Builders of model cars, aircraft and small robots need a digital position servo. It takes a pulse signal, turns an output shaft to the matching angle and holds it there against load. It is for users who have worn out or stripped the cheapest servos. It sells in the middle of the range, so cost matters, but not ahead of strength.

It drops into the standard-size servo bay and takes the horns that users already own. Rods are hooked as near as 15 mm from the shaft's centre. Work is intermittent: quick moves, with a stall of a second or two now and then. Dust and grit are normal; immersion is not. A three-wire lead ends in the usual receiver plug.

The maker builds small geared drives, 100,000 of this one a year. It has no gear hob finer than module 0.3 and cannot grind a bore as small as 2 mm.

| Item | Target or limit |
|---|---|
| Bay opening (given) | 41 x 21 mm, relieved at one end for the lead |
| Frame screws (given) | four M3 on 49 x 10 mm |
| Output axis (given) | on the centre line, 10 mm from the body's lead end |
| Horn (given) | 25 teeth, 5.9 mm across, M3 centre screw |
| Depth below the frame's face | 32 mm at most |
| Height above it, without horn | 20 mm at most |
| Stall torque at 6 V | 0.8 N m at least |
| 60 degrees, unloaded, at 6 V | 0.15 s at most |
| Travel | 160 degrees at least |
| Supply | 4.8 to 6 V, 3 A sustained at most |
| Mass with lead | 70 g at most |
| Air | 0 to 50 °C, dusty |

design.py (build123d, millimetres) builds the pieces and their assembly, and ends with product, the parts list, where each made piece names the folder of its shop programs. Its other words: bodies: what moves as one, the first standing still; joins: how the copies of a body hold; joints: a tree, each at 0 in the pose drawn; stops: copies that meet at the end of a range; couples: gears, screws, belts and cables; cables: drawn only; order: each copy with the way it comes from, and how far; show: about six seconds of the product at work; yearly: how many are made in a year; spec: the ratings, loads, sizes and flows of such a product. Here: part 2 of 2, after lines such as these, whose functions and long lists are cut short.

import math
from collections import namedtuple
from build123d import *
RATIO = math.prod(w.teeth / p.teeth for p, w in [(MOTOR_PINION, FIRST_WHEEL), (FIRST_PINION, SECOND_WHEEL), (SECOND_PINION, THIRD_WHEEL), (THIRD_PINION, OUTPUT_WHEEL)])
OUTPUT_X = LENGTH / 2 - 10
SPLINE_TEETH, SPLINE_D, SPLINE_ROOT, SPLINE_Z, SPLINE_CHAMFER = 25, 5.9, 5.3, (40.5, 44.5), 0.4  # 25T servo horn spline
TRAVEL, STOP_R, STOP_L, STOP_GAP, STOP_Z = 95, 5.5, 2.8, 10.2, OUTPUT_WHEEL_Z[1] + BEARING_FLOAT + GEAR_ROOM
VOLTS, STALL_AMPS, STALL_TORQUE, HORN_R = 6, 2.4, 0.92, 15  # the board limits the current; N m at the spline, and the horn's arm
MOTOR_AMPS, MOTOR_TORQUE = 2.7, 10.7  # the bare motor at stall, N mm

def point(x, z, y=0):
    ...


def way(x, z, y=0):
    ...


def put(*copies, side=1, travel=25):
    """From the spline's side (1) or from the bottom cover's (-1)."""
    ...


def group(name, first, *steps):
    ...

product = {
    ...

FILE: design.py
    "order": [
        {"put": ["Middle case-1"]},
        group("motor", ["Motor-1", "Motor shaft-1"], put("Motor pinion-1")),
        group("first gear", ["First pinion-1"], put("First wheel-1", side=-1)),
        group("deck", ["Pin bush-1"],
              put("Deck-1", side=-1),
              put("End pin-1"),
              put("Potentiometer-1", "Potentiometer shaft-1", side=-1, travel=35),
              put("Potentiometer screw-1", side=-1),
              {"put": ["@first gear"], "path": [way(0.6, 0, 3), way(0, 25)]},  # it slides in under the end pin's socket
              put("Centre pin-1"),  # it is shut in between deck and top cover
              put("@motor", side=-1),
              put("Motor screw-1", "Motor screw-2")),
        put("@deck"),
        group("board", ["Board-1"], put("Fuse-1", side=-1)),
        put("@board", side=-1),  # it comes with the lead soldered on and the grommet threaded on the lead
        {"put": ["Plug-1"], "from": [0, 0, 1], "travel": 10},
        put("Bearing inner ring-1", "Bearing outer ring-1"),
        group("second gear", ["Second wheel-1"], put("Second pinion-1")),
        put("@second gear"),
        group("output", ["Output wheel-1"], put("Output shaft-1"), put("Coupler-1", side=-1), put("Stop pin-1")),
        put("@output"),  # with the potentiometer at neutral
        group("third gear", ["Third pinion-1"], put("Third wheel-1")),
        put("@third gear"),
        group("top", ["Pin bush-2"], put("Top cover-1"), put("Bearing inner ring-2", "Bearing outer ring-2", side=-1)),  # cover and deck are each moulded over their bush
        put("@top", travel=30),
        put("Grommet-1", side=-1, travel=10),
        put("Bottom cover-1", side=-1),
        put(*[f"Case screw-{k}" for k in (1, 2, 3, 4)], side=-1, travel=35),
    ],

    "show": [{"move": {"motor": angle * RATIO}, "seconds": seconds} for angle, seconds in [(90, 1.5), (-90, 3), (0, 1.5)]],
    "spec": {
        "volts": VOLTS,
        "watts": VOLTS * STALL_AMPS,
        "grams": 62,
        "mates": [["Output shaft-1", "M3"]],
        "work": [{"drive": "motor", "by": "motor", "out": "output", "travel": 2 * TRAVEL, "newtons": 1000 * STALL_TORQUE,
                  "rated": round(MOTOR_TORQUE * STALL_AMPS / MOTOR_AMPS, 1)}],
        "loads": [{"joint": "output", "newton_metres": STALL_TORQUE},
                  {"on": "Output shaft-1", "newtons": round(1000 * STALL_TORQUE / HORN_R), "way": way(0, 0, 1), "at": point(OUTPUT_X, SPLINE_Z[1] - 1)}],
    },
}
